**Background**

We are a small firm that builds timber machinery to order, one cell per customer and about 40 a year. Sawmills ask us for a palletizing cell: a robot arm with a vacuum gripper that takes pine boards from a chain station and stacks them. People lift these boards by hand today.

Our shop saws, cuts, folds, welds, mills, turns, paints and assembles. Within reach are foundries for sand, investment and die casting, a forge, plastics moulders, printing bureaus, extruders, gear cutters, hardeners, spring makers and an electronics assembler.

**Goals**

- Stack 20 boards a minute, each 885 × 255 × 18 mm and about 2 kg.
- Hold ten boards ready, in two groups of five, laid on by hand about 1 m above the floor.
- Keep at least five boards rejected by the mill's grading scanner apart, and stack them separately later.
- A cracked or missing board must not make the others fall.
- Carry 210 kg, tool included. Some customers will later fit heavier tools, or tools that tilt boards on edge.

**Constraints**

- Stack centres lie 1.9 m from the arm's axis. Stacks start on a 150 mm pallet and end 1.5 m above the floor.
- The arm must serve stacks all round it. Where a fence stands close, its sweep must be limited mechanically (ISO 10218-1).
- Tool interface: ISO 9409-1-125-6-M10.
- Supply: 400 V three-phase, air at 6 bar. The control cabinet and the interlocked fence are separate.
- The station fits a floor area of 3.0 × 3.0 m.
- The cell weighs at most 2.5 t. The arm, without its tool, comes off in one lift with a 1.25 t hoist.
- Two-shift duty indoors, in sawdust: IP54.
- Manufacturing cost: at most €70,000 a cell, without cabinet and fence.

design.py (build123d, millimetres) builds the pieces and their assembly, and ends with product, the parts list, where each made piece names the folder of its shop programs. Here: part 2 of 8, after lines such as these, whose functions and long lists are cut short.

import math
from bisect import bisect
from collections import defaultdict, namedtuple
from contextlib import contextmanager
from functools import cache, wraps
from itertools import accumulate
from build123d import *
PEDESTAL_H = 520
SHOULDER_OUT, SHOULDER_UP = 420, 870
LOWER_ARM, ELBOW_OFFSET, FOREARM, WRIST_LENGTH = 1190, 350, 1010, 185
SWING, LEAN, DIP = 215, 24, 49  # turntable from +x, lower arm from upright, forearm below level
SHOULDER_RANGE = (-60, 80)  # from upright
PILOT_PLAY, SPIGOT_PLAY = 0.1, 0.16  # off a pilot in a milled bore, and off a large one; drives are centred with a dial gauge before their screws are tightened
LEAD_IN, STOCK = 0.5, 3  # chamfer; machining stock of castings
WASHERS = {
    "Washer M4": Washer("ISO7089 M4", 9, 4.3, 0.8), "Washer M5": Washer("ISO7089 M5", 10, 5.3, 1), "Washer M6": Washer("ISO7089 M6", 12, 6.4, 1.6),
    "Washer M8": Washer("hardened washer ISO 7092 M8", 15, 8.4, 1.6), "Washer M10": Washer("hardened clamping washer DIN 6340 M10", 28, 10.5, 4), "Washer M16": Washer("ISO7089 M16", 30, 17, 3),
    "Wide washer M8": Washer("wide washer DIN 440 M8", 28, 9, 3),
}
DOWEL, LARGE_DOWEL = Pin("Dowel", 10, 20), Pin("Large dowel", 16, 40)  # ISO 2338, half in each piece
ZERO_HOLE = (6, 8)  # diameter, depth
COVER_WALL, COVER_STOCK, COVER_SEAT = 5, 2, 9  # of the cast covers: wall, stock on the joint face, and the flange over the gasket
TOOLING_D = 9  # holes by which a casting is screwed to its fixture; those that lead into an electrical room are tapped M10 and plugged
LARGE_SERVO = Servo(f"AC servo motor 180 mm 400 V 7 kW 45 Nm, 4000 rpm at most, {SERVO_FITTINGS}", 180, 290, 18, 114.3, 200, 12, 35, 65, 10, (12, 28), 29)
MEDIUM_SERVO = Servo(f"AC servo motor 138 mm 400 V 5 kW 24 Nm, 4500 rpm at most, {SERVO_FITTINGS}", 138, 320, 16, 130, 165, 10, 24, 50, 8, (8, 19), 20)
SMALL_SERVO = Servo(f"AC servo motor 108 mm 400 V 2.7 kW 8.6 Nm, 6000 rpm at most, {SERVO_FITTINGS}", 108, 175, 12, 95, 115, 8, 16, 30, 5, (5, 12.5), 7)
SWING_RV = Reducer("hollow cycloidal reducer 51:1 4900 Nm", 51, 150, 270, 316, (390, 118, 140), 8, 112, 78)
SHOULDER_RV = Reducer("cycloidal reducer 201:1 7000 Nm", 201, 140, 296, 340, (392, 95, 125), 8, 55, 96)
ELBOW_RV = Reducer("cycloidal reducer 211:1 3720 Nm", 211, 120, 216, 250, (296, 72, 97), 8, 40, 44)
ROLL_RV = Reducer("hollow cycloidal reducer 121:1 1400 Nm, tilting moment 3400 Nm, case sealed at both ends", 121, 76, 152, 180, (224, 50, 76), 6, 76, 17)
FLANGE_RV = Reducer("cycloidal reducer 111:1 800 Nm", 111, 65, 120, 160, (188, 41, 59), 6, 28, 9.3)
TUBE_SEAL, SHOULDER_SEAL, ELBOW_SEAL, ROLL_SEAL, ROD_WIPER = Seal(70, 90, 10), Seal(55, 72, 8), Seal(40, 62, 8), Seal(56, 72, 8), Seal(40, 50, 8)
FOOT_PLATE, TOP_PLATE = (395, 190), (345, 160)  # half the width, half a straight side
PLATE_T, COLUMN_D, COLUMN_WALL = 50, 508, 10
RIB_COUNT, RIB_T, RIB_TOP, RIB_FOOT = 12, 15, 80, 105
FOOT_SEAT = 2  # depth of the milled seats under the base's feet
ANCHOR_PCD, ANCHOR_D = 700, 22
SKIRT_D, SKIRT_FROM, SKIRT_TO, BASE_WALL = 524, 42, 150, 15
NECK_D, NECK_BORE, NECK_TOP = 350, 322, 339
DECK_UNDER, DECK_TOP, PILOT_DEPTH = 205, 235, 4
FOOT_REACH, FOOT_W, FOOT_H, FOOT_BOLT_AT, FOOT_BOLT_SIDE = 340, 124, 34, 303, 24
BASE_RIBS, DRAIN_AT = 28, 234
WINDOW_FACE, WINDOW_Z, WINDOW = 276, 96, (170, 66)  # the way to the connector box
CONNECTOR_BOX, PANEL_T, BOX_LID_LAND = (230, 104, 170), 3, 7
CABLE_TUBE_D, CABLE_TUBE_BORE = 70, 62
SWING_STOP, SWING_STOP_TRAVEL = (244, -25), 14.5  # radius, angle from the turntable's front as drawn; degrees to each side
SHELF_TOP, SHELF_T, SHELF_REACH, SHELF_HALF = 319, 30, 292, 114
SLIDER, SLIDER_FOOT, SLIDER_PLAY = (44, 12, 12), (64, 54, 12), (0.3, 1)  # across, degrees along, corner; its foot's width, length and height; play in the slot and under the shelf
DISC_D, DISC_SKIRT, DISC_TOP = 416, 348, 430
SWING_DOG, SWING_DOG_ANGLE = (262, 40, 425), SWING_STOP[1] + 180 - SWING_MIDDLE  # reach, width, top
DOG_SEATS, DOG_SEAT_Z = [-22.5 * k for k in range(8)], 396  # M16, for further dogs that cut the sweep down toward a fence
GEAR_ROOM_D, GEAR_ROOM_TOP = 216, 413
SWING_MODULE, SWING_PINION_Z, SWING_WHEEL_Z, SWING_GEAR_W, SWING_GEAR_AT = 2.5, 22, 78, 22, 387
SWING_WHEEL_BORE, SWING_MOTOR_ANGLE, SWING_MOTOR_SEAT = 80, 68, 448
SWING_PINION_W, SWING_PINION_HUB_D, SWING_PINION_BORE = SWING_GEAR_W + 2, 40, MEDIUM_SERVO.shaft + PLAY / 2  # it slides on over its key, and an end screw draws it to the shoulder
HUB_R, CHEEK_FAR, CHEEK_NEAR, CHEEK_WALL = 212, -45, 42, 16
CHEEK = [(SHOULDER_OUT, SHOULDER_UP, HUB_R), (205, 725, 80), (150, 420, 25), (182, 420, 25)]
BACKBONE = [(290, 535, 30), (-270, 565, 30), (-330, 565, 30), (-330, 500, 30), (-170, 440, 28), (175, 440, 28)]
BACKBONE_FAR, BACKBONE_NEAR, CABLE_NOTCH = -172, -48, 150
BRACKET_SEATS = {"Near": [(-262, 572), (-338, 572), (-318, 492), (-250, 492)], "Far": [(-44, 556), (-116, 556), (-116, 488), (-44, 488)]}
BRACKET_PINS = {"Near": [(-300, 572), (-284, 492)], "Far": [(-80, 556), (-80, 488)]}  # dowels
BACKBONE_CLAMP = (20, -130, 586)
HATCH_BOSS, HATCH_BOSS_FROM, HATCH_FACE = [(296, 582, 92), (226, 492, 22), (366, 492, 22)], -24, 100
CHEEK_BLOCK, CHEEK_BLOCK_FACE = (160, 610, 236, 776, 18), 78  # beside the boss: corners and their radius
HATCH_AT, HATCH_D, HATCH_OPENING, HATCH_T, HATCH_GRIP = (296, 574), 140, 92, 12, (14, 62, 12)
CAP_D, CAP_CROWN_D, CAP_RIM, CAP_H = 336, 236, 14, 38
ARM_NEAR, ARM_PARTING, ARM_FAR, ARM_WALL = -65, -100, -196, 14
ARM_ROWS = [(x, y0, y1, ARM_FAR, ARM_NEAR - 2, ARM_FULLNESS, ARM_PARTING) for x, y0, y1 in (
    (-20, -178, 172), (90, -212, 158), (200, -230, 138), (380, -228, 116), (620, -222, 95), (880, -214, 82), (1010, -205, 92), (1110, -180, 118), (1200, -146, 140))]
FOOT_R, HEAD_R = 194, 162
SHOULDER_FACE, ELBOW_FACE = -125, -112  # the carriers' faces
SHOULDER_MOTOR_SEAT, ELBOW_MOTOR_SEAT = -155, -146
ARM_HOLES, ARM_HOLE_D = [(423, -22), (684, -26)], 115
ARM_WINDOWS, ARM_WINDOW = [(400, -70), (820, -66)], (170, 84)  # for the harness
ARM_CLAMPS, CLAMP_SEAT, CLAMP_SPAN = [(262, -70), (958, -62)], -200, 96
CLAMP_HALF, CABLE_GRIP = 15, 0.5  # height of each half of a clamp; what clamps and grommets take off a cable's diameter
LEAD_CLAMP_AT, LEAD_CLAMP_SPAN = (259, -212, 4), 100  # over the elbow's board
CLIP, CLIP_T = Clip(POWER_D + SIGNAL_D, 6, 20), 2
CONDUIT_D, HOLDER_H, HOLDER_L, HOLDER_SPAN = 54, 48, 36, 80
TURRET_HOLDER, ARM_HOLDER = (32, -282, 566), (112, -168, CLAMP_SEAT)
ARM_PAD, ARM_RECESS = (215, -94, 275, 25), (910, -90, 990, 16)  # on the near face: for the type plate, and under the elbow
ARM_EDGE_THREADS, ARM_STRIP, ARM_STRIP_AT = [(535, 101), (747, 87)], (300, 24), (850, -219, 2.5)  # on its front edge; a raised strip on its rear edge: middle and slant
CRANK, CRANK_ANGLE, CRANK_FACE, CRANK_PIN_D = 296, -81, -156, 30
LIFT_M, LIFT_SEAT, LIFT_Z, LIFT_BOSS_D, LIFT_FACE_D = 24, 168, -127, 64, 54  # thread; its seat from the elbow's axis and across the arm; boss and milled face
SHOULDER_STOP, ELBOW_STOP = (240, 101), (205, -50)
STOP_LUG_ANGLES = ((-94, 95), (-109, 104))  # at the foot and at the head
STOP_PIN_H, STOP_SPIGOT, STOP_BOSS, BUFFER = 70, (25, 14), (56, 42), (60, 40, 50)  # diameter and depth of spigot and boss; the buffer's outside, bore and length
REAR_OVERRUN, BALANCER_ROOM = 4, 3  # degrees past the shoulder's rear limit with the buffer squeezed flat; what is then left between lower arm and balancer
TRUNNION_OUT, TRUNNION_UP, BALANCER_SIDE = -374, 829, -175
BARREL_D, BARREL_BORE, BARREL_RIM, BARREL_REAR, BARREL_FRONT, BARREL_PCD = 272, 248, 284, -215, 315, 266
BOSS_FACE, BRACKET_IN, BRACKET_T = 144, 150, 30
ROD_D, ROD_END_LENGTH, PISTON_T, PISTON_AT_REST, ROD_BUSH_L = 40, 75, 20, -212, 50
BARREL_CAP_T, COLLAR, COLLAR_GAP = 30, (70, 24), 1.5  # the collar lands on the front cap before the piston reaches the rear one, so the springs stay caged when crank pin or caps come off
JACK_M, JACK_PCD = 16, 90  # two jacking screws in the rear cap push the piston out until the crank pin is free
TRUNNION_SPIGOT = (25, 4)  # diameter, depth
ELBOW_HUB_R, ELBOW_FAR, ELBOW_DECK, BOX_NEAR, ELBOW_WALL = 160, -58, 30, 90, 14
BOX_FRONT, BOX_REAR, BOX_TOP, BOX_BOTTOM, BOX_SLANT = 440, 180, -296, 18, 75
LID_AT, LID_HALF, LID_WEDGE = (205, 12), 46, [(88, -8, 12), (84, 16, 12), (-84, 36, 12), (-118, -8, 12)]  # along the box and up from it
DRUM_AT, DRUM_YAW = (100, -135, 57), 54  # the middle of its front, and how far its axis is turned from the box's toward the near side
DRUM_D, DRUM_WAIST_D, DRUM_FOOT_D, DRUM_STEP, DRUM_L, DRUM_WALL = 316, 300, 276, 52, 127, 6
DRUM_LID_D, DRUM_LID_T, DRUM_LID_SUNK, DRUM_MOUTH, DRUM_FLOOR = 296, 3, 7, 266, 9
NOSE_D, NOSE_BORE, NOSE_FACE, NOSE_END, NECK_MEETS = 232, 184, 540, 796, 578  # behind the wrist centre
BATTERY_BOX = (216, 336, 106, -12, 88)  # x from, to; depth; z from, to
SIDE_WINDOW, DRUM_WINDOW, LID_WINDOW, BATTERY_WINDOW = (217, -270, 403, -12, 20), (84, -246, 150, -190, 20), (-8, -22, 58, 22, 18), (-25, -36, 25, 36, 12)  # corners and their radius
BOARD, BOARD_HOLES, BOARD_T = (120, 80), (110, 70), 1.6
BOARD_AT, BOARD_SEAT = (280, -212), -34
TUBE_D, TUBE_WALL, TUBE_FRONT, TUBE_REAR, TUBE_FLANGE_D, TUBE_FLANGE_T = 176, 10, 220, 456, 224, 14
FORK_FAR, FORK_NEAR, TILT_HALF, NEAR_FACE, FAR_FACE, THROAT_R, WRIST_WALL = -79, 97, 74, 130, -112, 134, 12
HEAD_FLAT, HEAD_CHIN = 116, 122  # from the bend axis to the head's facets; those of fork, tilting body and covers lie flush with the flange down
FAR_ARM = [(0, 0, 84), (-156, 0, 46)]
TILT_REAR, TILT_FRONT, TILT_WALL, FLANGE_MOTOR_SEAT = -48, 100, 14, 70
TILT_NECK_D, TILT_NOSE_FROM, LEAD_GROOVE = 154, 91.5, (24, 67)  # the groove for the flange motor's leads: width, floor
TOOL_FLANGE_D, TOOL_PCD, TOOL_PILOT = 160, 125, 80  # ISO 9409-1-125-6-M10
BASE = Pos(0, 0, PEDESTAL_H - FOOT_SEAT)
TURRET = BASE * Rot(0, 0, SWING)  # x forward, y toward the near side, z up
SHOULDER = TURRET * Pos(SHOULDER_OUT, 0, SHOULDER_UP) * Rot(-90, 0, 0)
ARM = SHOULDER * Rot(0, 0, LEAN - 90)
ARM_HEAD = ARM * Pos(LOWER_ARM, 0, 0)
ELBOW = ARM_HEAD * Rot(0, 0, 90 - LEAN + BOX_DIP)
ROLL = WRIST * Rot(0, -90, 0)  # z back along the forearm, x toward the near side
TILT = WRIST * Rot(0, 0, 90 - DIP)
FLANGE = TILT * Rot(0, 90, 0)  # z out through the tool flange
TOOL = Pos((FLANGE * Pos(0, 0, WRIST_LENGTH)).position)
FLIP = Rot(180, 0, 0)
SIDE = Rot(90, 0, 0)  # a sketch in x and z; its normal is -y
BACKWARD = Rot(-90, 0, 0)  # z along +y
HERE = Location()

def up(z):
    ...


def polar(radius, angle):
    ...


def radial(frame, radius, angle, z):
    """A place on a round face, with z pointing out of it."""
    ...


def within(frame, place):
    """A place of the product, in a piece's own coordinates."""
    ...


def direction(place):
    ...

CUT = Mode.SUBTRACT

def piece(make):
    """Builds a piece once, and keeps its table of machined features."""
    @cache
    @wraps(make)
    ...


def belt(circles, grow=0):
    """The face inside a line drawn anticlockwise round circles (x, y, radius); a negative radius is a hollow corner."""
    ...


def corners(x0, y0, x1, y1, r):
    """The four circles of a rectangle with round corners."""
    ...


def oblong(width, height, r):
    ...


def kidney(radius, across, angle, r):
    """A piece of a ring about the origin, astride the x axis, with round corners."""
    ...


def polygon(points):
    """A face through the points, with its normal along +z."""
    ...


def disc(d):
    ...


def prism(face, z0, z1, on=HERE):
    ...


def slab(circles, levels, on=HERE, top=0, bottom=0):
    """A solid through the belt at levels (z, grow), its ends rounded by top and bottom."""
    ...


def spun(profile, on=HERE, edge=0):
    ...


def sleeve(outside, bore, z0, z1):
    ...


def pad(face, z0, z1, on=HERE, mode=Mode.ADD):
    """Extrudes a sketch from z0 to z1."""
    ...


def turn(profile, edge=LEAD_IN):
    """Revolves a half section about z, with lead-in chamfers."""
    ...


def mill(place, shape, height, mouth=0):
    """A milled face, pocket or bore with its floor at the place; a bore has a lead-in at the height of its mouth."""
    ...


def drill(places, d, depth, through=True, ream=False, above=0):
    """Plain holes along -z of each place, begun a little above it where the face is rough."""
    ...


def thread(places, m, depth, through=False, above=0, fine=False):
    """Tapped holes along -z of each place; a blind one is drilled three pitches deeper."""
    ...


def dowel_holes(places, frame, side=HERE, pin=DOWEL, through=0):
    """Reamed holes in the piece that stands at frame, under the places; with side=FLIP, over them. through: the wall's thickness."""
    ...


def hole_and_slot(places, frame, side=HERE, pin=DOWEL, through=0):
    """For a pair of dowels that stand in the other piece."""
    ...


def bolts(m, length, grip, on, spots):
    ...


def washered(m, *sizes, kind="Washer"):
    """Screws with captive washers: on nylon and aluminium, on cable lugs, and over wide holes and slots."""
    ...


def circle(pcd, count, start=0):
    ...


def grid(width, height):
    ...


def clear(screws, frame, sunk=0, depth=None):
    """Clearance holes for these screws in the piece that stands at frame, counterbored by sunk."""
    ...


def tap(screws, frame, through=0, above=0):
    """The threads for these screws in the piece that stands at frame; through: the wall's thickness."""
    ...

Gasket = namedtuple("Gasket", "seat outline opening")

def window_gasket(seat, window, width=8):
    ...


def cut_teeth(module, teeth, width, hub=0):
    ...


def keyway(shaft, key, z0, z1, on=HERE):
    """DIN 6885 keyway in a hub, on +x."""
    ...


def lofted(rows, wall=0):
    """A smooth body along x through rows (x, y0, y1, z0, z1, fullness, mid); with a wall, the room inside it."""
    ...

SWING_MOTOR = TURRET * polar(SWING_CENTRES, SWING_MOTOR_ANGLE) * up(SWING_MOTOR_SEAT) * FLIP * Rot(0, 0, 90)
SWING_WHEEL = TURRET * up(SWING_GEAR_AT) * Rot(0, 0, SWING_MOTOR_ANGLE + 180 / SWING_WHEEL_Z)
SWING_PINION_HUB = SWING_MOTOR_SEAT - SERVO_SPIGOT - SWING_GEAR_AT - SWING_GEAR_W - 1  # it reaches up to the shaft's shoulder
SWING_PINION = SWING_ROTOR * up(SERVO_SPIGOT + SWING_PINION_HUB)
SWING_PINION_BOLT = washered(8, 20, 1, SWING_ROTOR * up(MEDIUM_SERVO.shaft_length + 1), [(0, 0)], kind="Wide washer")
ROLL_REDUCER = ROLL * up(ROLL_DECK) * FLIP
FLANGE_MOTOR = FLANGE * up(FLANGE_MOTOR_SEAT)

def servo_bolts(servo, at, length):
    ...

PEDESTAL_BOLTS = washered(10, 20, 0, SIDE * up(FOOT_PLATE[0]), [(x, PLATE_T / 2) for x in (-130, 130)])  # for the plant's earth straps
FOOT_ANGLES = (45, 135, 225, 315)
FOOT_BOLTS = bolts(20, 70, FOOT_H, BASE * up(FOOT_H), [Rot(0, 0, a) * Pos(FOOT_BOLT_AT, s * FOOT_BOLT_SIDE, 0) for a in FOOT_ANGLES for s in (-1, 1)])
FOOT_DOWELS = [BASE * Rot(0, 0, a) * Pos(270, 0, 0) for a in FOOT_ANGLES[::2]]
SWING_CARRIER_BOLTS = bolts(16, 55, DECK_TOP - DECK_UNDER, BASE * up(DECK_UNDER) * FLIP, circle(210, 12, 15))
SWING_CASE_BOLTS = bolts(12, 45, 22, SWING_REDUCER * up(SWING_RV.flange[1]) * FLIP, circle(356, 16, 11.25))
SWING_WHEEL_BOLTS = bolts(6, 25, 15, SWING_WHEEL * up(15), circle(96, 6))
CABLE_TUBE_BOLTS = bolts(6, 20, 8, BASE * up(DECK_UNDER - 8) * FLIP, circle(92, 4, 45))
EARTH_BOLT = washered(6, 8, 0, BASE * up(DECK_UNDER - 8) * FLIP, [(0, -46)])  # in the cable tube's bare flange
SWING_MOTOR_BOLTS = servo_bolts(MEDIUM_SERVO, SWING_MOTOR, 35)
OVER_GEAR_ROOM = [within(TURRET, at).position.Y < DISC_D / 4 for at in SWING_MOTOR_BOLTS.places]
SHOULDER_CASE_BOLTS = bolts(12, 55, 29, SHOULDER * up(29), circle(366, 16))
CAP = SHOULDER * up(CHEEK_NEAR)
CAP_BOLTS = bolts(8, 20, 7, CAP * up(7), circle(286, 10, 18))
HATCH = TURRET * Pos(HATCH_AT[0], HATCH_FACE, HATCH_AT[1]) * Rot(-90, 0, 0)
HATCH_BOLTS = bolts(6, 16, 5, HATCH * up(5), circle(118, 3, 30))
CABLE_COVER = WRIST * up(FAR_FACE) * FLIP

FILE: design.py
CABLE_COVER_BOLTS = bolts(5, 20, 8, CABLE_COVER * up(8), [(44, 54), (44, -54), (-70, 54), (-70, -54), (-187, 0)])
TRUNNION = TILT * up(-TILT_HALF) * FLIP
TRUNNION_BOLTS = bolts(6, 40, 28, TRUNNION * up(28), circle(51, 4, 45))
FLANGE_MOTOR_BOLTS = servo_bolts(SMALL_SERVO, FLANGE_MOTOR, 25)
TILT_NOSE_TO = TILT_FRONT + FLANGE_RV.height - FLANGE_RV.flange[2]
FLANGE_CASE_BOLTS = bolts(6, 30, 18, FLANGE * up(TILT_NOSE_TO + 18), circle(174, 16, 11.25))
TILT_COVER = FLANGE * up(TILT_REAR) * FLIP
TILT_COVER_BOLTS = bolts(5, 20, 8, TILT_COVER * up(8), grid(80, 170))
TOOL_FLANGE = TOOL * FLIP  # z out of its face
TOOL_FLANGE_T = WRIST_LENGTH - TILT_FRONT - FLANGE_RV.height
TOOL_FLANGE_BOLTS = bolts(10, 25, TOOL_FLANGE_T - 11, TOOL * up(11) * FLIP, circle(102, 6, 15))
TOOL_FLANGE_DOWELS, TOOL_DOWELS = [TOOL_FLANGE * polar(51, 45) * up(-TOOL_FLANGE_T)], [TOOL_FLANGE * polar(TOOL_PCD / 2, 30)]  # to the reducer; to the tool
TOOL_BOLTS = bolts(10, 45, 30, TOOL * up(-30) * FLIP, circle(TOOL_PCD, 6))

CONNECTOR_WINDOW = BASE * Pos(0, WINDOW_FACE, WINDOW_Z) * Rot(-90, 0, 0)  # z out of the base, y down
PANEL = CONNECTOR_WINDOW * up(CONNECTOR_BOX[2])
BOX_BOLTS = washered(5, 20, 8, CONNECTOR_WINDOW * up(8), grid(206, 82))
PANEL_BOLTS = bolts(5, 16, PANEL_T, PANEL * up(PANEL_T), grid(120, 86))
BOX_LID = CONNECTOR_WINDOW * Pos(0, -CONNECTOR_BOX[1] / 2, CONNECTOR_BOX[2] / 2) * Rot(90, 0, 0)
BOX_LID_BOLTS = bolts(4, 10, PANEL_T, BOX_LID * up(PANEL_T), grid(160, 146))
EARTH_STUDS = [washered(6, 16, PANEL_T, on * up(PANEL_T), [at]) for on, at in ((PANEL, (-95, 0)), (BOX_LID, (-50, 45)))]  # on faces masked from the coat
BASE_BOARD = CONNECTOR_WINDOW * Pos(0, CONNECTOR_BOX[1] / 2 - 12, 70) * Rot(90, 0, 0)
ELBOW_BOARD = ELBOW * Pos(*BOARD_AT, BOARD_SEAT)
BASE_BOARD_BOLTS, ELBOW_BOARD_BOLTS = (bolts(3, 8, BOARD_T, at * up(BOARD_T), grid(*BOARD_HOLES)) for at in (BASE_BOARD, ELBOW_BOARD))
SIDE_COVER = ELBOW * up(BOX_NEAR)
SIDE_COVER_BOLTS = bolts(6, 20, 8, SIDE_COVER * up(8), [(BOX_REAR + 14, -128), *((x, y) for x in (BOX_REAR + 14, BOX_FRONT - 16) for y in (BOX_TOP + 46, BOX_BOTTOM - 15))])
DRUM = Pos(*DRUM_AT) * Rot(0, DRUM_YAW - 90, 0)  # in the elbow, z along its axis
DRUM_BOLTS = washered(6, 25, DRUM_FLOOR, ELBOW * up(ELBOW_DECK + DRUM_FLOOR), [(62, -196), (118, -170), (10, -150), (118, -104)])
DRUM_LID = ELBOW * DRUM * up(DRUM_L - DRUM_LID_SUNK)
DRUM_LID_BOLTS = bolts(4, 10, DRUM_LID_T, DRUM_LID * up(DRUM_LID_T), circle(282, 6, 30))
LID = ELBOW * Pos(LID_AT[0], BOX_TOP, LID_AT[1]) * Rot(90, 0, 0)
LID_BOLTS = bolts(6, 20, 8, LID * up(8), [(-108, -32), (80, -32), (80, 32)])
BATTERY_SEAT = ELBOW * Pos(sum(BATTERY_BOX[:2]) / 2, BOX_BOTTOM, sum(BATTERY_BOX[3:]) / 2) * Rot(-90, 0, 0)
BATTERY_BOX_BOLTS = bolts(6, 20, 8, BATTERY_SEAT * up(8), [(-48, 0), (48, 0)])
BATTERIES = [CONNECTOR_WINDOW * Pos(COVER_WALL - CONNECTOR_BOX[0] / 2, 0, 60) * Rot(0, 90, 0), BATTERY_SEAT * up(BATTERY_BOX[2] - COVER_WALL) * FLIP * Rot(0, 0, 90)]
BATTERY_BOLTS = [washered(4, 12, COVER_WALL, at * up(-COVER_WALL) * FLIP, [(-24, 0), (24, 0)]) for at in BATTERIES]
PLUG_BLOCK = ELBOW * Pos(262, -84, ELBOW_FAR + ELBOW_WALL)
PLUG_BLOCK_BOLTS = bolts(5, 16, 8, PLUG_BLOCK * up(8), [(0, -52), (0, 52)])
GROOVE_BUSH = FLANGE * Pos((SMALL_SERVO.frame / 2 + LEAD_GROOVE[1]) / 2, 0, TILT_REAR) * FLIP
GASKETS = {
    "Side cover gasket": window_gasket(SIDE_COVER, corners(*SIDE_WINDOW)),
    "Drum gasket": window_gasket(ELBOW * up(ELBOW_DECK), corners(*DRUM_WINDOW)),
    "Lid gasket": window_gasket(LID, corners(*LID_WINDOW)),
    "Battery box gasket": window_gasket(BATTERY_SEAT, corners(*BATTERY_WINDOW)),
    "Tilt cover gasket": Gasket(TILT_COVER, corners(-66, -66, TILT_HALF - 2, 66, 18), (oblong(116, 116, 12) + Pos(LEAD_GROOVE[1] - 10, 0, 0) * oblong(20, LEAD_GROOVE[0], 4)).faces()[0]),
    "Cable cover gasket": window_gasket(CABLE_COVER, [(x, y, r - 30) for x, y, r in FAR_ARM]),
}
CLAMPS = [*(ARM * Pos(x, y, CLAMP_SEAT) * Rot(0, 180, 0) for x, y in ARM_CLAMPS), TURRET * Pos(*BACKBONE_CLAMP) * Rot(0, 0, -90)]
LEAD_CLAMP = ELBOW * Pos(*LEAD_CLAMP_AT)
*CLAMP_BOLTS, LEAD_CLAMP_BOLTS = (washered(6, 45, 2 * CLAMP_HALF, at * up(2 * CLAMP_HALF), [(0, -span / 2), (0, span / 2)]) for at, span in (*((at, CLAMP_SPAN) for at in CLAMPS), (LEAD_CLAMP, LEAD_CLAMP_SPAN)))
HOLDERS = [TURRET * Pos(*TURRET_HOLDER) * Rot(0, 0, -90), ARM * Pos(*ARM_HOLDER) * Rot(0, 0, 45) * FLIP]  # x along the conduit
HOLDER_BOLTS = [washered(6, 25, 10, at * up(10), [(0, -HOLDER_SPAN / 2), (0, HOLDER_SPAN / 2)]) for at in HOLDERS]
SWING_CLIP = TURRET * Pos(CHEEK[2][0] - CHEEK[2][2], 12, 590) * Rot(0, -90, 0) * Rot(0, 0, -90)  # on the cheek's rear face
SWING_CLIP_BOLT = bolts(CLIP.m, 2 * CLIP.m, CLIP_T, SWING_CLIP * up(CLIP_T), [(0, 0)])
SPARE_BOLTS = bolts(10, 20, 0, TURRET * up(DISC_TOP), [polar(188, a) for a in (34, 112, 147)])  # they close the threads for the user's brackets
HUB_BOLTS = washered(6, 12, 0, ELBOW * up(ELBOW_DECK - 2), [polar(140, 45 + 22.5 * k) for k in range(4)])  # likewise
STRIP = ARM * Pos(*ARM_STRIP_AT[:2], ARM_PARTING) * Rot(0, 0, ARM_STRIP_AT[2]) * SIDE
ARM_STRIP_BOLTS = bolts(6, 8, 0, STRIP, [(x, 0) for x in (-130, 0, 130)])
LIFTING_SEAT = radial(ARM_HEAD, LIFT_SEAT, 0, LIFT_Z)

# Every grease room but the sealed bend reducer's has an inlet and an outlet
SWING_PLUGS = [TURRET * polar(140, a) * up(DISC_TOP) for a in (128, 152)]
SHOULDER_PLUGS = [CAP, CAP * polar(90, 90)]  # under the cap
ELBOW_PLUGS = [ELBOW * Pos(20, y, ELBOW_DECK) for y in (-20, -90)]  # under the drum
ROLL_PLUGS = [radial(ROLL_REDUCER, ROLL_RV.flange[0] / 2 - 1, a, 63) for a in (105, 285)]
FLANGE_PLUGS = [radial(FLANGE, FLANGE_RV.body / 2 - 1, a, 144) for a in (-80, 80)]

# Each axis is zeroed by a gauge on two pins, in holes on either side of its joint that lie in one plane in the pose as drawn
ZERO_HOLES = defaultdict(list)
for on, angle, *holes in (
    (TURRET, 48, ("Base", NECK_D / 2, 325), ("Turntable", DISC_D / 2, 357)),
    (SHOULDER, 0, ("Turntable", HUB_R, 15), ("Lower arm", FOOT_R - 1, -80)),
    (ELBOW, 197, ("Lower arm", HEAD_R - 1, -85), ("Elbow housing", ELBOW_HUB_R, 0)),
    (ROLL, 7.5, ("Roll motor housing", NOSE_D / 2, 505), ("Forearm tube", TUBE_FLANGE_D / 2, 450)),
    (TILT * Pos(40, 0, 0), -90, ("Wrist housing", HEAD_FLAT, 110), ("Tilting body", HEAD_FLAT, 40)),
    (FLANGE, 90, ("Tilting body", FLANGE_RV.flange[0] / 2, 98), ("Tool flange", TOOL_FLANGE_D / 2, 175)),
):
    for name, radius, z in holes:
        ZERO_HOLES[name].append(radial(on, radius, angle, z))


def zero_holes(name, frame):
    drill([within(frame, at) for at in ZERO_HOLES[name]], *ZERO_HOLE, through=False, ream=True, above=2)


SHELF = TURRET * Rot(0, 0, SWING_STOP[1]) * up(SHELF_TOP)  # x outward
STOP_PINS = [SHOULDER * polar(*SHOULDER_STOP) * up(CHEEK_FAR) * FLIP, ELBOW * polar(*ELBOW_STOP) * up(ELBOW_FAR) * FLIP, SHELF * Pos(SWING_STOP[0], 0, 0.1)]
STOP_PIN_BOLTS = [bolts(16, 110, STOP_PIN_H + STOP_SPIGOT[1], at * up(STOP_PIN_H), [(0, 0)]) for at in STOP_PINS]


def round_trunk(angle, across=16, high=16):
    return (0, 0) if angle is None else (round(across * math.cos(math.radians(angle)), 1), round(high * math.sin(math.radians(angle)), 1))


def in_window(angle):
    """The lines fan out across the base's window."""
    return round_trunk(angle, 50, -20)


def stop_boss(radius, angle, face, height, on=HERE):
    """What stays solid behind a stop pin's seat, from the hub out."""
    return prism(belt([(radius, 0, STOP_BOSS[0] / 2), (radius - STOP_BOSS[0], 0, STOP_BOSS[0] / 2)]), face, face + height, on * Rot(0, 0, angle))


def stop_seat(k, frame, through=0):
    drill([within(frame, STOP_PINS[k])], *STOP_SPIGOT, through=False, ream=True)
    tap(STOP_PIN_BOLTS[k], frame, through)


CRANK_AT = polar(CRANK, CRANK_ANGLE)
CRANK_PIN = ARM * CRANK_AT * up(CRANK_FACE) * FLIP
CRANK_BOLT = bolts(16, 90, 62, CRANK_PIN * up(44), [(0, 0)])
BALANCER_PIVOT = (TURRET * Pos(TRUNNION_OUT, BALANCER_SIDE, TRUNNION_UP)).position
ROD_EYE = (ARM * CRANK_AT * up(BALANCER_SIDE)).position
BALANCER = Location(Plane(BALANCER_PIVOT, x_dir=direction(ARM), z_dir=ROD_EYE - BALANCER_PIVOT))
ARM_ON_STOP = ARM * Rot(0, 0, SHOULDER_RANGE[0] - REAR_OVERRUN - LEAN)
BALANCER_ON_STOP = Location(Plane(BALANCER_PIVOT, x_dir=direction(ARM), z_dir=(ARM_ON_STOP * CRANK_AT * up(BALANCER_SIDE)).position - BALANCER_PIVOT))
ROD_REACH = (ROD_EYE - BALANCER_PIVOT).length
PIVOT_DISTANCE = math.hypot(SHOULDER_OUT - TRUNNION_OUT, SHOULDER_UP - TRUNNION_UP)
ROD_OUT = ROD_REACH - (PIVOT_DISTANCE - CRANK)  # how far the rod is drawn out from its rest
ROD_STROKE = ((ARM * Rot(0, 0, SHOULDER_RANGE[1] - LEAN) * CRANK_AT * up(BALANCER_SIDE)).position - BALANCER_PIVOT).length - (PIVOT_DISTANCE - CRANK)
PISTON_AT = PISTON_AT_REST + ROD_OUT
ROD_LENGTH = round(ROD_REACH - ROD_END_LENGTH - PISTON_AT - PISTON_T)
PISTON = BALANCER * up(ROD_REACH - ROD_END_LENGTH - ROD_LENGTH - PISTON_T)
SPRING_FITTED = BARREL_FRONT - within(BALANCER, PISTON).position.Z - PISTON_T
FRONT_CAP, REAR_CAP = BALANCER * up(BARREL_FRONT), BALANCER * up(BARREL_REAR) * FLIP
FRONT_CAP_BOLTS = bolts(8, 30, 12, FRONT_CAP * up(12), circle(BARREL_PCD, 12, 15))
REAR_CAP_BOLTS = bolts(8, 30, 12, REAR_CAP * up(12), circle(BARREL_PCD, 12, 15))
PISTON_BOLT = bolts(20, 45, 10, PISTON * up(PISTON_T - 10) * FLIP, [(0, 0)])
ROD = PISTON * up(PISTON_T)
ROD_COLLAR = ROD * up(BARREL_FRONT + BARREL_CAP_T + COLLAR_GAP - PISTON_AT_REST - PISTON_T)
COLLAR_HOLE = radial(ROD_COLLAR, COLLAR[0] / 2, 0, COLLAR[1] / 2)
JACK_PLUGS = [REAR_CAP * up(BARREL_CAP_T) * at for at in circle(JACK_PCD, 2)]
BARREL_BOSSES = [Rot(0, side * 90, 0) * up(BOSS_FACE) for side in (1, -1)]
TRUNNION_PIN_BOLTS = [bolts(12, 40, 21 + TRUNNION_SPIGOT[1] + 0.5, BALANCER * boss * up(21), [(0, 0)]) for boss in BARREL_BOSSES]  # they clamp each pin's collar to its milled boss
BRACKET_HOLES = {side: [(x - TRUNNION_OUT, z - TRUNNION_UP) for x, z in holes] for side, holes in BRACKET_SEATS.items()}
BRACKETS = {side: TURRET * Pos(TRUNNION_OUT, BALANCER_SIDE + n, TRUNNION_UP) * SIDE for side, n in (("Near", BRACKET_IN + BRACKET_T), ("Far", -BRACKET_IN))}
BRACKET_BOLTS = {side: bolts(16, 55, BRACKET_T, BRACKETS[side], [Pos(*xy, 0) * head for xy in BRACKET_HOLES[side]]) for side, head in (("Near", FLIP), ("Far", up(BRACKET_T)))}
BRACKET_DOWELS = {side: [TURRET * Pos(x, BALANCER_SIDE + n, z) * out for x, z in BRACKET_PINS[side]] for side, n, out in (("Near", BRACKET_IN, Rot(-90, 0, 0)), ("Far", -BRACKET_IN, SIDE))}


# ================================================================ pedestal
def octagon(half, side):
    return polygon([(half, side), (side, half), (-side, half), (-half, side), (-half, -side), (-side, -half), (side, -half), (half, -side)])


@piece
def make_pedestal_foot():
    with BuildPart() as part:
        pad(octagon(*FOOT_PLATE), 0, PLATE_T)
        pad(disc(COLUMN_D - 50), 0, PLATE_T, mode=CUT)
        drill([up(PLATE_T) * p for p in circle(ANCHOR_PCD, RIB_COUNT, 180 / RIB_COUNT)], ANCHOR_D, PLATE_T)
        tap(PEDESTAL_BOLTS, HERE)
    return part.part


PEDESTAL_TOP = up(PEDESTAL_H - PLATE_T)
TOP_TOOLING = circle(600, 4)


@piece
def make_pedestal_top():
    with BuildPart() as part:
        pad(octagon(*TOP_PLATE), 0, PLATE_T)
        pad(disc(COLUMN_D - 90), 0, PLATE_T, mode=CUT)
        for angle in FOOT_ANGLES:
            mill(up(PLATE_T - FOOT_SEAT) * Rot(0, 0, angle), belt(corners(220, -FOOT_W / 2 - 6, FOOT_REACH + 6, FOOT_W / 2 + 6, 14)), FOOT_SEAT)
        tap(FOOT_BOLTS, PEDESTAL_TOP, through=PLATE_T - FOOT_SEAT)
        dowel_holes(FOOT_DOWELS, PEDESTAL_TOP, pin=LARGE_DOWEL)
        drill([up(PLATE_T) * p for p in TOP_TOOLING], TOOLING_D, PLATE_T)
    return part.part


COLUMN_H = PEDESTAL_H - 2 * PLATE_T


@piece
def make_pedestal_column():
    with BuildPart() as part:
        turn(sleeve(COLUMN_D, COLUMN_D - 2 * COLUMN_WALL, 0, COLUMN_H), edge=0)
    return part.part


@piece
def make_pedestal_rib():
    with BuildPart() as part:
        pad(polygon([(0, 12), (12, 0), (RIB_FOOT, 0), (RIB_FOOT, 15), (RIB_TOP, 50), (RIB_TOP, COLUMN_H), (12, COLUMN_H), (0, COLUMN_H - 12)]), 0, RIB_T)
    return part.part


# ================================================================ base
BASE_DRAINS = [up(SKIRT_TO + 10) * p for p in circle(2 * DRAIN_AT, 4)]
FOOT_OUTLINE = corners(226, -FOOT_W / 2, FOOT_REACH, FOOT_W / 2, 24)
STOP_SLOT = (SLIDER[0] + SLIDER_PLAY[0], SLIDER[1] + 2 * SWING_STOP_TRAVEL, SLIDER[2] - 1)
STOP_FACE = (BUFFER[0] + 8, STOP_SLOT[1] + 4, 14)

SLIDER_NECK = Pos(-SWING_STOP[0], 0, 0) * kidney(SWING_STOP[0], *SLIDER)


@cache
def base_skin():
    with BuildPart() as part:
        add(spun([(0, SKIRT_FROM), (SKIRT_D + 6, SKIRT_FROM), (SKIRT_D, SKIRT_TO, 6), (444, SKIRT_TO + 10, 4), (398, 226, 6), (NECK_D + 4, 238, 4), (NECK_D - 1, NECK_TOP + STOCK), (0, NECK_TOP + STOCK)]))
        ribs = [a for a in (360 * (k + 0.5) / BASE_RIBS for k in range(BASE_RIBS))]
        add([slab([(234, 158, 9), (196, 218, 8), (196, 150, 8)], [(-6, 0), (6, 0)], Rot(0, 0, a) * SIDE) for a in ribs])
        for angle in FOOT_ANGLES:
            add(slab(FOOT_OUTLINE, [(-STOCK, 0), (FOOT_H + 2, -1.5)], Rot(0, 0, angle), top=4))
            add([slab([(FOOT_REACH - 32, 30, 8), (250, SKIRT_TO - 4, 8), (236, SKIRT_TO - 4, 6), (236, 30, 6)], [(-7, 0), (7, 0)], Rot(0, 0, angle) * Pos(0, side * 51, 0) * SIDE) for side in (-1, 1)])
        pad(oblong(*CONNECTOR_BOX[:2], 12), -60, 0, within(BASE, CONNECTOR_WINDOW))
        shelf = within(BASE, SHELF)
        add(slab(corners(96, -SHELF_HALF, SHELF_REACH, SHELF_HALF, 24), [(-SHELF_T, 0), (STOCK, 0)], shelf))
        gusset = [(SHELF_REACH - 40, -SHELF_T + 4, 6), (130, -SHELF_T + 4, 6), (130, -SHELF_T - 70, 6), (160, -SHELF_T - 70, 6)]
        add([slab(gusset, [(-7, 0), (7, 0)], shelf * Pos(0, side * (SHELF_HALF - 10), 0) * SIDE) for side in (-1, 1)])
        pad(kidney(SWING_STOP[0], STOP_SLOT[0] - 2 * STOCK, STOP_SLOT[1] - 1.5, STOP_SLOT[2]), -SHELF_T - 1, STOCK + 1, shelf, CUT)
    return part.part


@cache
def base_room():
    inside = SKIRT_D - 2 * BASE_WALL
    with BuildPart() as part:
        add(spun([(0, SKIRT_FROM - 1), (inside + 4, SKIRT_FROM - 1), (inside, SKIRT_TO - 12, 8), (418, SKIRT_TO - 4, 8), (368, DECK_UNDER + 8, 10), (262, DECK_UNDER + 8), (250, DECK_UNDER - STOCK),
                  (CABLE_TUBE_D - 8, DECK_UNDER - STOCK), (CABLE_TUBE_D - 8, DECK_TOP + PILOT_DEPTH + 2), (NECK_BORE, DECK_TOP + PILOT_DEPTH + 2, 1), (NECK_BORE + 4, NECK_TOP + STOCK + 1), (0, NECK_TOP + STOCK + 1)]))
        pad(oblong(*WINDOW, 20), -70, 1, within(BASE, CONNECTOR_WINDOW))
    return part.part


@cache
def base_casting():
    return base_skin() - base_room()


@piece
def make_base():
    with BuildPart() as part:
        add(base_casting())
        mill(up(NECK_TOP), NECK_D + 6, STOCK)
        mill(up(DECK_TOP + PILOT_DEPTH), SWING_RV.carrier + 14, 3)
        mill(up(DECK_TOP), SWING_RV.carrier, 8, mouth=PILOT_DEPTH)
        mill(up(DECK_UNDER - 4), CABLE_TUBE_D, DECK_TOP - DECK_UNDER + 5, mouth=DECK_TOP - DECK_UNDER + 4)
        mill(up(DECK_UNDER) * FLIP, 262, STOCK + 1)
        for angle in FOOT_ANGLES:
            mill(Rot(0, 0, angle) * FLIP, belt(FOOT_OUTLINE, 12), STOCK + 1)
        shelf = within(BASE, SHELF)
        mill(shelf, kidney(SWING_STOP[0], *STOP_FACE), STOCK + 1)
        mill(shelf * up(-SHELF_T - 1), kidney(SWING_STOP[0], *STOP_SLOT), SHELF_T + 1)
        clear(FOOT_BOLTS, BASE, sunk=4)
        clear(SWING_CARRIER_BOLTS, BASE)
        tap(CABLE_TUBE_BOLTS, BASE)
        tap(BOX_BOLTS, BASE)
        hole_and_slot(FOOT_DOWELS, BASE, FLIP, LARGE_DOWEL)
        zero_holes("Base", BASE)
        drill(BASE_DRAINS, TOOLING_D, 28)
    return part.part


@piece
def make_stop_slider():
    (wide, long, high), neck = SLIDER_FOOT, SHELF_T + SLIDER_PLAY[1]
    with BuildPart() as part:
        pad(SLIDER_NECK, -neck, 0)
        pad(oblong(wide, long, SLIDER[2]), -neck - high, -neck)
        mill(up(-STOP_SPIGOT[1]), STOP_SPIGOT[0], STOP_SPIGOT[1] + 1, mouth=STOP_SPIGOT[1])
        tap(STOP_PIN_BOLTS[2], STOP_PINS[2], through=neck + high - STOP_SPIGOT[1])
    return part.part


@piece
def make_cable_tube():
    top = DISC_TOP + 6 - DECK_UNDER
    with BuildPart() as part:
        turn([(CABLE_TUBE_BORE, -8, 1.5), (110, -8), (110, 0), (CABLE_TUBE_D - PILOT_PLAY, 0), (CABLE_TUBE_D - PILOT_PLAY, top, 1.5), (CABLE_TUBE_BORE, top, 1.5)])
        clear(CABLE_TUBE_BOLTS, BASE * up(DECK_UNDER))
        tap(EARTH_BOLT, BASE * up(DECK_UNDER), through=8)
    return part.part


@cache
def connector_box_casting():
    width, height, depth = CONNECTOR_BOX
    with BuildPart() as part:
        pad(oblong(width, height, 12) - oblong(width - 2 * COVER_WALL, height - 2 * COVER_WALL, 12 - COVER_WALL), -COVER_STOCK, depth + COVER_STOCK)
        for place in BOX_BOLTS.places:
            pad(disc(18), -BOX_BOLTS.grip - COVER_STOCK, 0, within(CONNECTOR_WINDOW, place))
        for place in PANEL_BOLTS.places:
            pad(disc(12), -PANEL_T - 22, COVER_STOCK - PANEL_T, within(CONNECTOR_WINDOW, place))
        for place in BASE_BOARD_BOLTS.places:
            pad(disc(9), -BOARD_T - 9, -BOARD_T, within(CONNECTOR_WINDOW, place))
        pad(oblong(width - 40, depth - 4, 4), -BOX_LID_LAND, 0, within(CONNECTOR_WINDOW, BOX_LID))
        pad(oblong(140, 120, 10), -BOX_LID_LAND - 1, 0, within(CONNECTOR_WINDOW, BOX_LID), CUT)
    return part.part


@piece
def make_connector_box():
    width, height, depth = CONNECTOR_BOX
    with BuildPart() as part:
        add(connector_box_casting())
        for end in (FLIP, up(depth)):
            mill(end, oblong(width + 8, height + 8, 16), COVER_STOCK + 1)
        clear(BOX_BOLTS, CONNECTOR_WINDOW)
        clear(BATTERY_BOLTS[0], CONNECTOR_WINDOW)
        for screws in (PANEL_BOLTS, BASE_BOARD_BOLTS):
            tap(screws, CONNECTOR_WINDOW)
        tap(BOX_LID_BOLTS, CONNECTOR_WINDOW, through=BOX_LID_LAND)
    return part.part


PANEL_SOCKETS = {"Power socket": ((-45, 0), 63), "Signal socket": ((25, 0), 28), "Air inlet": ((70, 0), 20)}  # place, thread


@piece
def make_connector_panel():
    with BuildPart() as part:
        pad(oblong(*CONNECTOR_BOX[:2], 12), 0, PANEL_T)
        for at, d in PANEL_SOCKETS.values():
            pad(disc(d + 0.4), 0, PANEL_T, Pos(*at, 0), CUT)
        clear(PANEL_BOLTS, PANEL)
        clear(EARTH_STUDS[0], PANEL)
    return part.part


@piece
def make_connector_lid():  # over the board and its battery
    with BuildPart() as part:
        pad(oblong(180, 164, 10), 0, PANEL_T)
        clear(BOX_LID_BOLTS, BOX_LID)
        clear(EARTH_STUDS[1], BOX_LID)
    return part.part


@piece
def make_axis_board():
    with BuildPart() as part:
        pad(oblong(*BOARD, 3), 0, BOARD_T)
        drill([Pos(x, y, BOARD_T) for x, y in grid(*BOARD_HOLES)], 3.2, BOARD_T)
    return part.part


# ================================================================ turntable
HUB = within(TURRET, SHOULDER)
BEAM_NEAR, BEAM_FAR = BALANCER_SIDE + BRACKET_IN, BALANCER_SIDE - BRACKET_IN
TURNTABLE_SEAT = DECK_TOP + SWING_RV.flange[2]
TURNTABLE_TOOLING = [(188, 700), (180, 520), (-205, 530)]  # through cheek and backbone
SKIRT_TOOLING = up(DISC_SKIRT + 10)
NEAR_SEAT, FAR_SEAT = ([(x, z, 26) for x, z in holes] for holes in BRACKET_SEATS.values())


@cache
def turntable_casting():
    motor = within(TURRET, SWING_MOTOR) * FLIP
    with BuildPart() as part:
        add(spun([(0, DISC_SKIRT), (DISC_D, DISC_SKIRT, 2), (DISC_D, DISC_TOP, 6), (0, DISC_TOP)]))
        reach, wide, top = SWING_DOG
        add(slab(corners(DISC_D / 2 - 12, -wide / 2, reach, wide / 2, 5), [(DISC_SKIRT, 0), (top, 0)], Rot(0, 0, SWING_DOG_ANGLE), top=4))
        add(slab(CHEEK, [(-CHEEK_NEAR, 0), (-CHEEK_FAR, 0)], SIDE, top=6, bottom=10))
        add(slab(HATCH_BOSS, [(-HATCH_FACE, 0), (-HATCH_BOSS_FROM, 0)], SIDE, top=8, bottom=8))
        add(slab(corners(*CHEEK_BLOCK), [(-CHEEK_BLOCK_FACE, 0), (0, 0)], SIDE, bottom=5))
        add(slab(BACKBONE, [(-CHEEK_FAR - 8, 0), (-BACKBONE_FAR, 0)], SIDE, top=14) - prism(disc(CABLE_NOTCH), DISC_TOP - 30, 600))
        add(slab(NEAR_SEAT, [(-BEAM_NEAR - STOCK, 0), (-BACKBONE_NEAR + 44, 2)], SIDE))
        add(slab(FAR_SEAT, [(-BACKBONE_FAR - 15, 4), (-BEAM_FAR + STOCK, 0)], SIDE))
        add(spun(sleeve(CAP_D + 2, CAP_CROWN_D - 20, CHEEK_NEAR - 2, CHEEK_NEAR + 2), HUB))
        pad(oblong(MEDIUM_SERVO.frame + 4, MEDIUM_SERVO.frame + 4, 22), -30, STOCK, motor)
        pad(oblong(28, CLAMP_SPAN + 28, 12), -14, 0, within(TURRET, CLAMPS[-1]))
        pad(belt(corners(TURRET_HOLDER[1] - BACKBONE_FAR - 16, -HOLDER_SPAN / 2 - 22, HOLDER_L / 2 + 4, HOLDER_SPAN / 2 + 10, 12)), -22, 0, within(TURRET, HOLDERS[0]))
        # cored rooms
        add(slab(CHEEK, [(CHEEK_WALL - CHEEK_NEAR, -CHEEK_WALL), (-CHEEK_FAR - CHEEK_WALL, -CHEEK_WALL)], SIDE).cut(prism(disc(2 * HUB_R + 2), -60, 60, HUB), prism(disc(900), 300, DISC_TOP + 8), stop_boss(*SHOULDER_STOP, CHEEK_FAR, STOP_BOSS[1], HUB)), mode=CUT)
        add(slab(BACKBONE, [(CHEEK_WALL - BACKBONE_NEAR + 4, -CHEEK_WALL), (-BACKBONE_FAR - CHEEK_WALL, -CHEEK_WALL)], SIDE).cut(prism(disc(DISC_D - 30), 300, DISC_TOP + 2), prism(disc(CABLE_NOTCH + 2 * CHEEK_WALL), 300, 600)), mode=CUT)
        pad(belt(HATCH_BOSS, -CHEEK_WALL), CHEEK_WALL - HATCH_FACE, -HATCH_BOSS_FROM - CHEEK_WALL, SIDE, CUT)
        pad(belt(corners(*CHEEK_BLOCK), 2 - CHEEK_WALL), CHEEK_WALL - CHEEK_BLOCK_FACE, 0, SIDE, CUT)
        add(slab(FAR_SEAT, [(-BACKBONE_FAR - 30, -12), (-BEAM_FAR - 48, -14)], SIDE), mode=CUT)
        for x in (-270, 110):
            pad(oblong(80, 56, 26), -BACKBONE_FAR - 30, -BACKBONE_FAR + 1, SIDE * Pos(x, 520, 0), CUT)
        pad(disc(HATCH_OPENING), -30, 1, within(TURRET, HATCH), CUT)
        seat = SHOULDER_FACE + SHOULDER_RV.flange[2]
        add(spun([(0, CHEEK_FAR - 1), (SHOULDER_RV.flange[0] + 6, CHEEK_FAR - 1), (SHOULDER_RV.flange[0] + 4, seat - STOCK), (SHOULDER_RV.body - 2 * STOCK, seat - STOCK), (SHOULDER_RV.body - 2 * STOCK, 22, 3), (0, 22)], HUB), mode=CUT)
        add(spun([(0, DISC_SKIRT - 1), (SWING_RV.flange[0] + 8, DISC_SKIRT - 1), (SWING_RV.flange[0] + 6, TURNTABLE_SEAT - STOCK), (SWING_RV.body - 2 * STOCK, TURNTABLE_SEAT - STOCK), (SWING_RV.body - 2 * STOCK, TURNTABLE_SEAT + 16),
                  (GEAR_ROOM_D + 70, GEAR_ROOM_TOP - 10), (GEAR_ROOM_D, GEAR_ROOM_TOP), (TUBE_SEAL.bore + 8, GEAR_ROOM_TOP), (TUBE_SEAL.bore + 8, DISC_TOP + 1), (0, DISC_TOP + 1)]), mode=CUT)
        pad(disc(SWING_MODULE * SWING_PINION_Z + 21), TURNTABLE_SEAT + 11 - SWING_MOTOR_SEAT, 0, motor, CUT)
        pad(disc(MEDIUM_SERVO.pilot - 2 * STOCK), -12, STOCK + 1, motor, CUT)
    return part.part


@piece
def make_turntable():
    motor, seat = within(TURRET, SWING_MOTOR) * FLIP, SHOULDER_FACE + SHOULDER_RV.flange[2]
    with BuildPart() as part:
        add(turntable_casting())
        mill(up(TURNTABLE_SEAT) * FLIP, SWING_RV.flange[0] + 5, STOCK + 1)
        mill(up(TURNTABLE_SEAT + 12) * FLIP, SWING_RV.body, 14, mouth=12)
        mill(motor, oblong(MEDIUM_SERVO.frame + 8, MEDIUM_SERVO.frame + 8, 24), STOCK + 1)
        mill(up(DISC_TOP), TUBE_SEAL.outside + 6, SWING_MOTOR_SEAT - DISC_TOP + 1)
        mill(motor * up(-8), MEDIUM_SERVO.pilot, 10, mouth=8)
        mill(up(DISC_TOP - TUBE_SEAL.width), TUBE_SEAL.outside, TUBE_SEAL.width + 2, mouth=TUBE_SEAL.width)
        mill(HUB * up(seat) * FLIP, SHOULDER_RV.flange[0] + 3, STOCK + 1)
        mill(HUB * up(seat + 17) * FLIP, SHOULDER_RV.body, 19, mouth=17)
        mill(HUB * up(CHEEK_NEAR), CAP_D + 6, 3)
        mill(SIDE * up(-BEAM_FAR), belt(FAR_SEAT, 12), STOCK + 1)
        mill(SIDE * up(-BEAM_NEAR) * FLIP, belt([(x, -z, r) for x, z, r in NEAR_SEAT[::-1]], 12), STOCK + 1)
        clear(SHOULDER_CASE_BOLTS, TURRET, sunk=CHEEK_NEAR - 28)
        for screws in (SWING_CASE_BOLTS, SPARE_BOLTS, CLAMP_BOLTS[-1], *BRACKET_BOLTS.values()):
            tap(screws, TURRET)
        for place, inner in zip(SWING_MOTOR_BOLTS.places, OVER_GEAR_ROOM):  # the inner two break into the gear room, and their screws are sealed
            tap(SWING_MOTOR_BOLTS._replace(places=[place]), TURRET, through=42 * inner)
        tap(CAP_BOLTS, TURRET, through=CHEEK_NEAR - 22)
        tap(HOLDER_BOLTS[0], TURRET, through=22)
        for screws in (HATCH_BOLTS, SWING_CLIP_BOLT):
            tap(screws, TURRET, through=CHEEK_WALL)
        thread([within(TURRET, plug) for plug in SWING_PLUGS], 10, 30, through=True)
        thread([within(TURRET, plug) for plug in SHOULDER_PLUGS], 10, CHEEK_NEAR - 22, through=True)
        for dowels in BRACKET_DOWELS.values():
            dowel_holes(dowels, TURRET, pin=LARGE_DOWEL)
        thread([radial(HERE, DISC_D / 2, angle, DOG_SEAT_Z) for angle in DOG_SEATS], 16, 24)
        zero_holes("Turntable", TURRET)
        stop_seat(0, TURRET, through=STOP_BOSS[1] - STOP_SPIGOT[1])
        (x, z), *in_backbone = TURNTABLE_TOOLING
        drill([Pos(x, CHEEK_BLOCK_FACE, z) * BACKWARD, Pos(x, CHEEK_FAR, z) * SIDE], TOOLING_D, CHEEK_WALL + 2)
        drill([Pos(x, CHEEK_NEAR, z) * BACKWARD for x, z in in_backbone], TOOLING_D, 120)
        drill([Pos(x, BACKBONE_FAR, z) * SIDE for x, z in in_backbone], TOOLING_D, 30)
        drill([SKIRT_TOOLING * side * up(DISC_D / 2) for side in (SIDE, BACKWARD)], TOOLING_D, 14)
    return part.part


@cache
def shoulder_cap_casting():
    return spun([(0, CAP_H - 8), (CAP_CROWN_D - 24, CAP_H - 8, 4), (CAP_CROWN_D - 14, -2), (CAP_D, -2), (CAP_D - 2, CAP_RIM, 3), (CAP_CROWN_D + 8, CAP_RIM + 2, 3), (CAP_CROWN_D, CAP_H, 4), (0, CAP_H)])


@piece
def make_shoulder_cap():
    with BuildPart() as part:
        add(shoulder_cap_casting())
        mill(FLIP, CAP_D + 6, 3)
        clear(CAP_BOLTS, CAP, sunk=10)
        drill([up(CAP_H) * at for at in (*circle(CAP_CROWN_D - 20, 8, 22.5), polar(51, 90))], 5, 4, through=False)
    return part.part


@cache
def hatch_cover_casting():
    wide, long, high = HATCH_GRIP
    with BuildPart() as part:
        add(spun([(0, -COVER_STOCK), (HATCH_D, -COVER_STOCK), (HATCH_D - 1, HATCH_T, 2), (0, HATCH_T)]))
        add(slab(corners(-wide / 2, 0, wide / 2, long, 6), [(HATCH_T - 1, 0), (HATCH_T + high, -1)], top=3))
    return part.part


@piece
def make_hatch_cover():
    with BuildPart() as part:
        add(hatch_cover_casting())
        mill(FLIP, oblong(HATCH_D + 8, HATCH_D + 8, 40), COVER_STOCK + 1)
        clear(HATCH_BOLTS, HATCH, sunk=HATCH_T - HATCH_BOLTS.grip + 1)
    return part.part


@piece
def make_swing_wheel():
    with BuildPart() as part:
        tip, web = SWING_MODULE * (SWING_WHEEL_Z + 2), SWING_WHEEL_BOLTS.grip
        turn([(SWING_WHEEL_BORE, 0), (tip, 0), (tip, SWING_GEAR_W), (160, SWING_GEAR_W), (160, web), (SWING_WHEEL_BORE, web)])
        cut_teeth(SWING_MODULE, SWING_WHEEL_Z, SWING_GEAR_W)
        clear(SWING_WHEEL_BOLTS, SWING_WHEEL)
    return part.part


@piece
def make_swing_pinion():
    bore, tip, seat = SWING_PINION_BORE, SWING_MODULE * (SWING_PINION_Z + 2), within(SWING_PINION, SWING_PINION_BOLT.places[0]).position.Z
    recess = WASHERS[SWING_PINION_BOLT.washer].outside + 4
    with BuildPart() as part:
        turn([(bore, -SWING_PINION_HUB), (SWING_PINION_HUB_D, -SWING_PINION_HUB), (SWING_PINION_HUB_D, 0), (tip, 0), (tip, SWING_PINION_W), (recess, SWING_PINION_W), (recess, seat), (bore, seat)])
        cut_teeth(SWING_MODULE, SWING_PINION_Z, SWING_PINION_W, SWING_PINION_HUB)
        keyway(bore, MEDIUM_SERVO.key, -SWING_PINION_HUB, seat)
    return part.part


# ================================================================ lower arm
ARM_ENDS = [(HERE, FOOT_R, SHOULDER_RV, SHOULDER_FACE, SHOULDER_MOTOR_SEAT, LARGE_SERVO, SHOULDER_SEAL, 148),
            (Pos(LOWER_ARM, 0, 0), HEAD_R, ELBOW_RV, ELBOW_FACE, ELBOW_MOTOR_SEAT, MEDIUM_SERVO, ELBOW_SEAL, 110)]  # the last: radius of the motor's pocket
CRANK_LUG = [(CRANK, 0, 38), (150, 60, 30), (150, -44, 30)]


def balancer_way(wall=0):
    """A dish in the arm's rear edge, in which the balancer's rim lies while the rear stop's buffer gives."""
    d, front = BARREL_RIM + 2 * (BALANCER_ROOM + wall), BARREL_FRONT + BARREL_CAP_T
    return spun([(0, 0), (d, 0), (d, front), (d - 120, front + 140), (0, front + 140)], within(ARM_ON_STOP, BALANCER_ON_STOP))


@cache
def lower_arm_skin():
    with BuildPart() as part:
        add(lofted(ARM_ROWS))
        add(balancer_way(), mode=CUT)
        for at, r, *_, pocket in ARM_ENDS:
            add(spun([(0, ARM_FAR - 4), (2 * pocket + 36, ARM_FAR - 4, 5), (2 * r - 14, ARM_PARTING - 40, 10), (2 * r, ARM_PARTING), (2 * r - 4, ARM_NEAR, 4), (0, ARM_NEAR)], at))
        add(slab(CRANK_LUG, [(CRANK_FACE + 6, -3), (ARM_PARTING, 0), (ARM_PARTING + 22, -2)], Rot(0, 0, CRANK_ANGLE)))
        add(spun([(0, CRANK_FACE - STOCK), (44, CRANK_FACE - STOCK), (52, CRANK_FACE + 8), (0, CRANK_FACE + 8)], CRANK_AT))
        for (at, *_), (radius, _), angles in zip(ARM_ENDS, (SHOULDER_STOP, ELBOW_STOP), STOP_LUG_ANGLES):
            lug = [(radius - 5, 0, 22), (radius - 80, 30, 22), (radius - 80, -30, 22)]
            add([slab(lug, [(ARM_PARTING - 32, -2), (ARM_PARTING + 1, 0), (ARM_PARTING + 20, -1)], at * Rot(0, 0, angle)) for angle in angles])
        add(slab(corners(-FOOT_R - 1, -20, -FOOT_R + 10, 20, 4), [(ARM_PARTING - 16, 0), (ARM_PARTING + 16, 0)]))  # where the gate is cut off
        pad(disc(LIFT_BOSS_D), -40, STOCK, within(ARM, LIFTING_SEAT))
        pad(oblong(*ARM_STRIP, 10), -12, 0, within(ARM, STRIP))
        add(slab(corners(*ARM_PAD, 8), [(ARM_NEAR - 10, 0.5), (ARM_NEAR, 0)]))
        add(slab(corners(*ARM_RECESS, 18), [(ARM_NEAR - 7, -1), (ARM_NEAR + 1, 1)]), mode=CUT)
        add(slab(corners(-HOLDER_L / 2, -HOLDER_SPAN / 2 - 9, HOLDER_L / 2, HOLDER_SPAN / 2 + 9, 14), [(CLAMP_SEAT - ARM_PARTING - 12, 1), (0, 0)], within(ARM, HOLDERS[1])))
        for x, y in ARM_CLAMPS:
            add(slab(corners(x - 14, y - CLAMP_SPAN / 2 - 14, x + 14, y + CLAMP_SPAN / 2 + 14, 12), [(CLAMP_SEAT, 0), (CLAMP_SEAT + 26, 3)]))
    return part.part


@cache
def lower_arm_pockets():
    """The four open pockets at the ends, with their machining stock."""
    pockets = []
    for at, _, reducer, face, seat, servo, seal, pocket in ARM_ENDS:
        floor, hole = face + PILOT_DEPTH + 2, seal.outside - 2 * STOCK
        pockets.append(spun([(0, ARM_FAR - 10), (2 * pocket + 6, ARM_FAR - 10), (2 * pocket + 2, seat - STOCK), (hole + 2, seat - STOCK), (hole, (seat + face) / 2), (hole + 2, floor),
                             (reducer.body + 8, floor), (reducer.body + 12, ARM_NEAR + 5), (0, ARM_NEAR + 5)], at))
    return pockets


@cache
def lower_arm_room():
    """The hollow between the ends, with the holes and windows that lead out of it."""
    room = lofted(ARM_ROWS, ARM_WALL).cut(balancer_way(ARM_WALL), *(prism(disc(2 * r + 2), -250, 0, at) for at, r, *_ in ARM_ENDS))
    holes = [spun([(0, ARM_PARTING - 8), (ARM_HOLE_D + 1, ARM_PARTING - 8), (ARM_HOLE_D - 2, ARM_NEAR + 30), (0, ARM_NEAR + 30)], Pos(x, y, 0)) for x, y in ARM_HOLES]
    windows = [slab(corners(x - ARM_WINDOW[0] / 2, y - ARM_WINDOW[1] / 2, x + ARM_WINDOW[0] / 2, y + ARM_WINDOW[1] / 2, 36), [(ARM_FAR - 30, -2), (ARM_FAR + 50, 1)]) for x, y in ARM_WINDOWS]
    return room.fuse(*holes, *windows)


@cache
def lower_arm_casting():
    return lower_arm_skin().cut(*lower_arm_pockets()) - lower_arm_room()
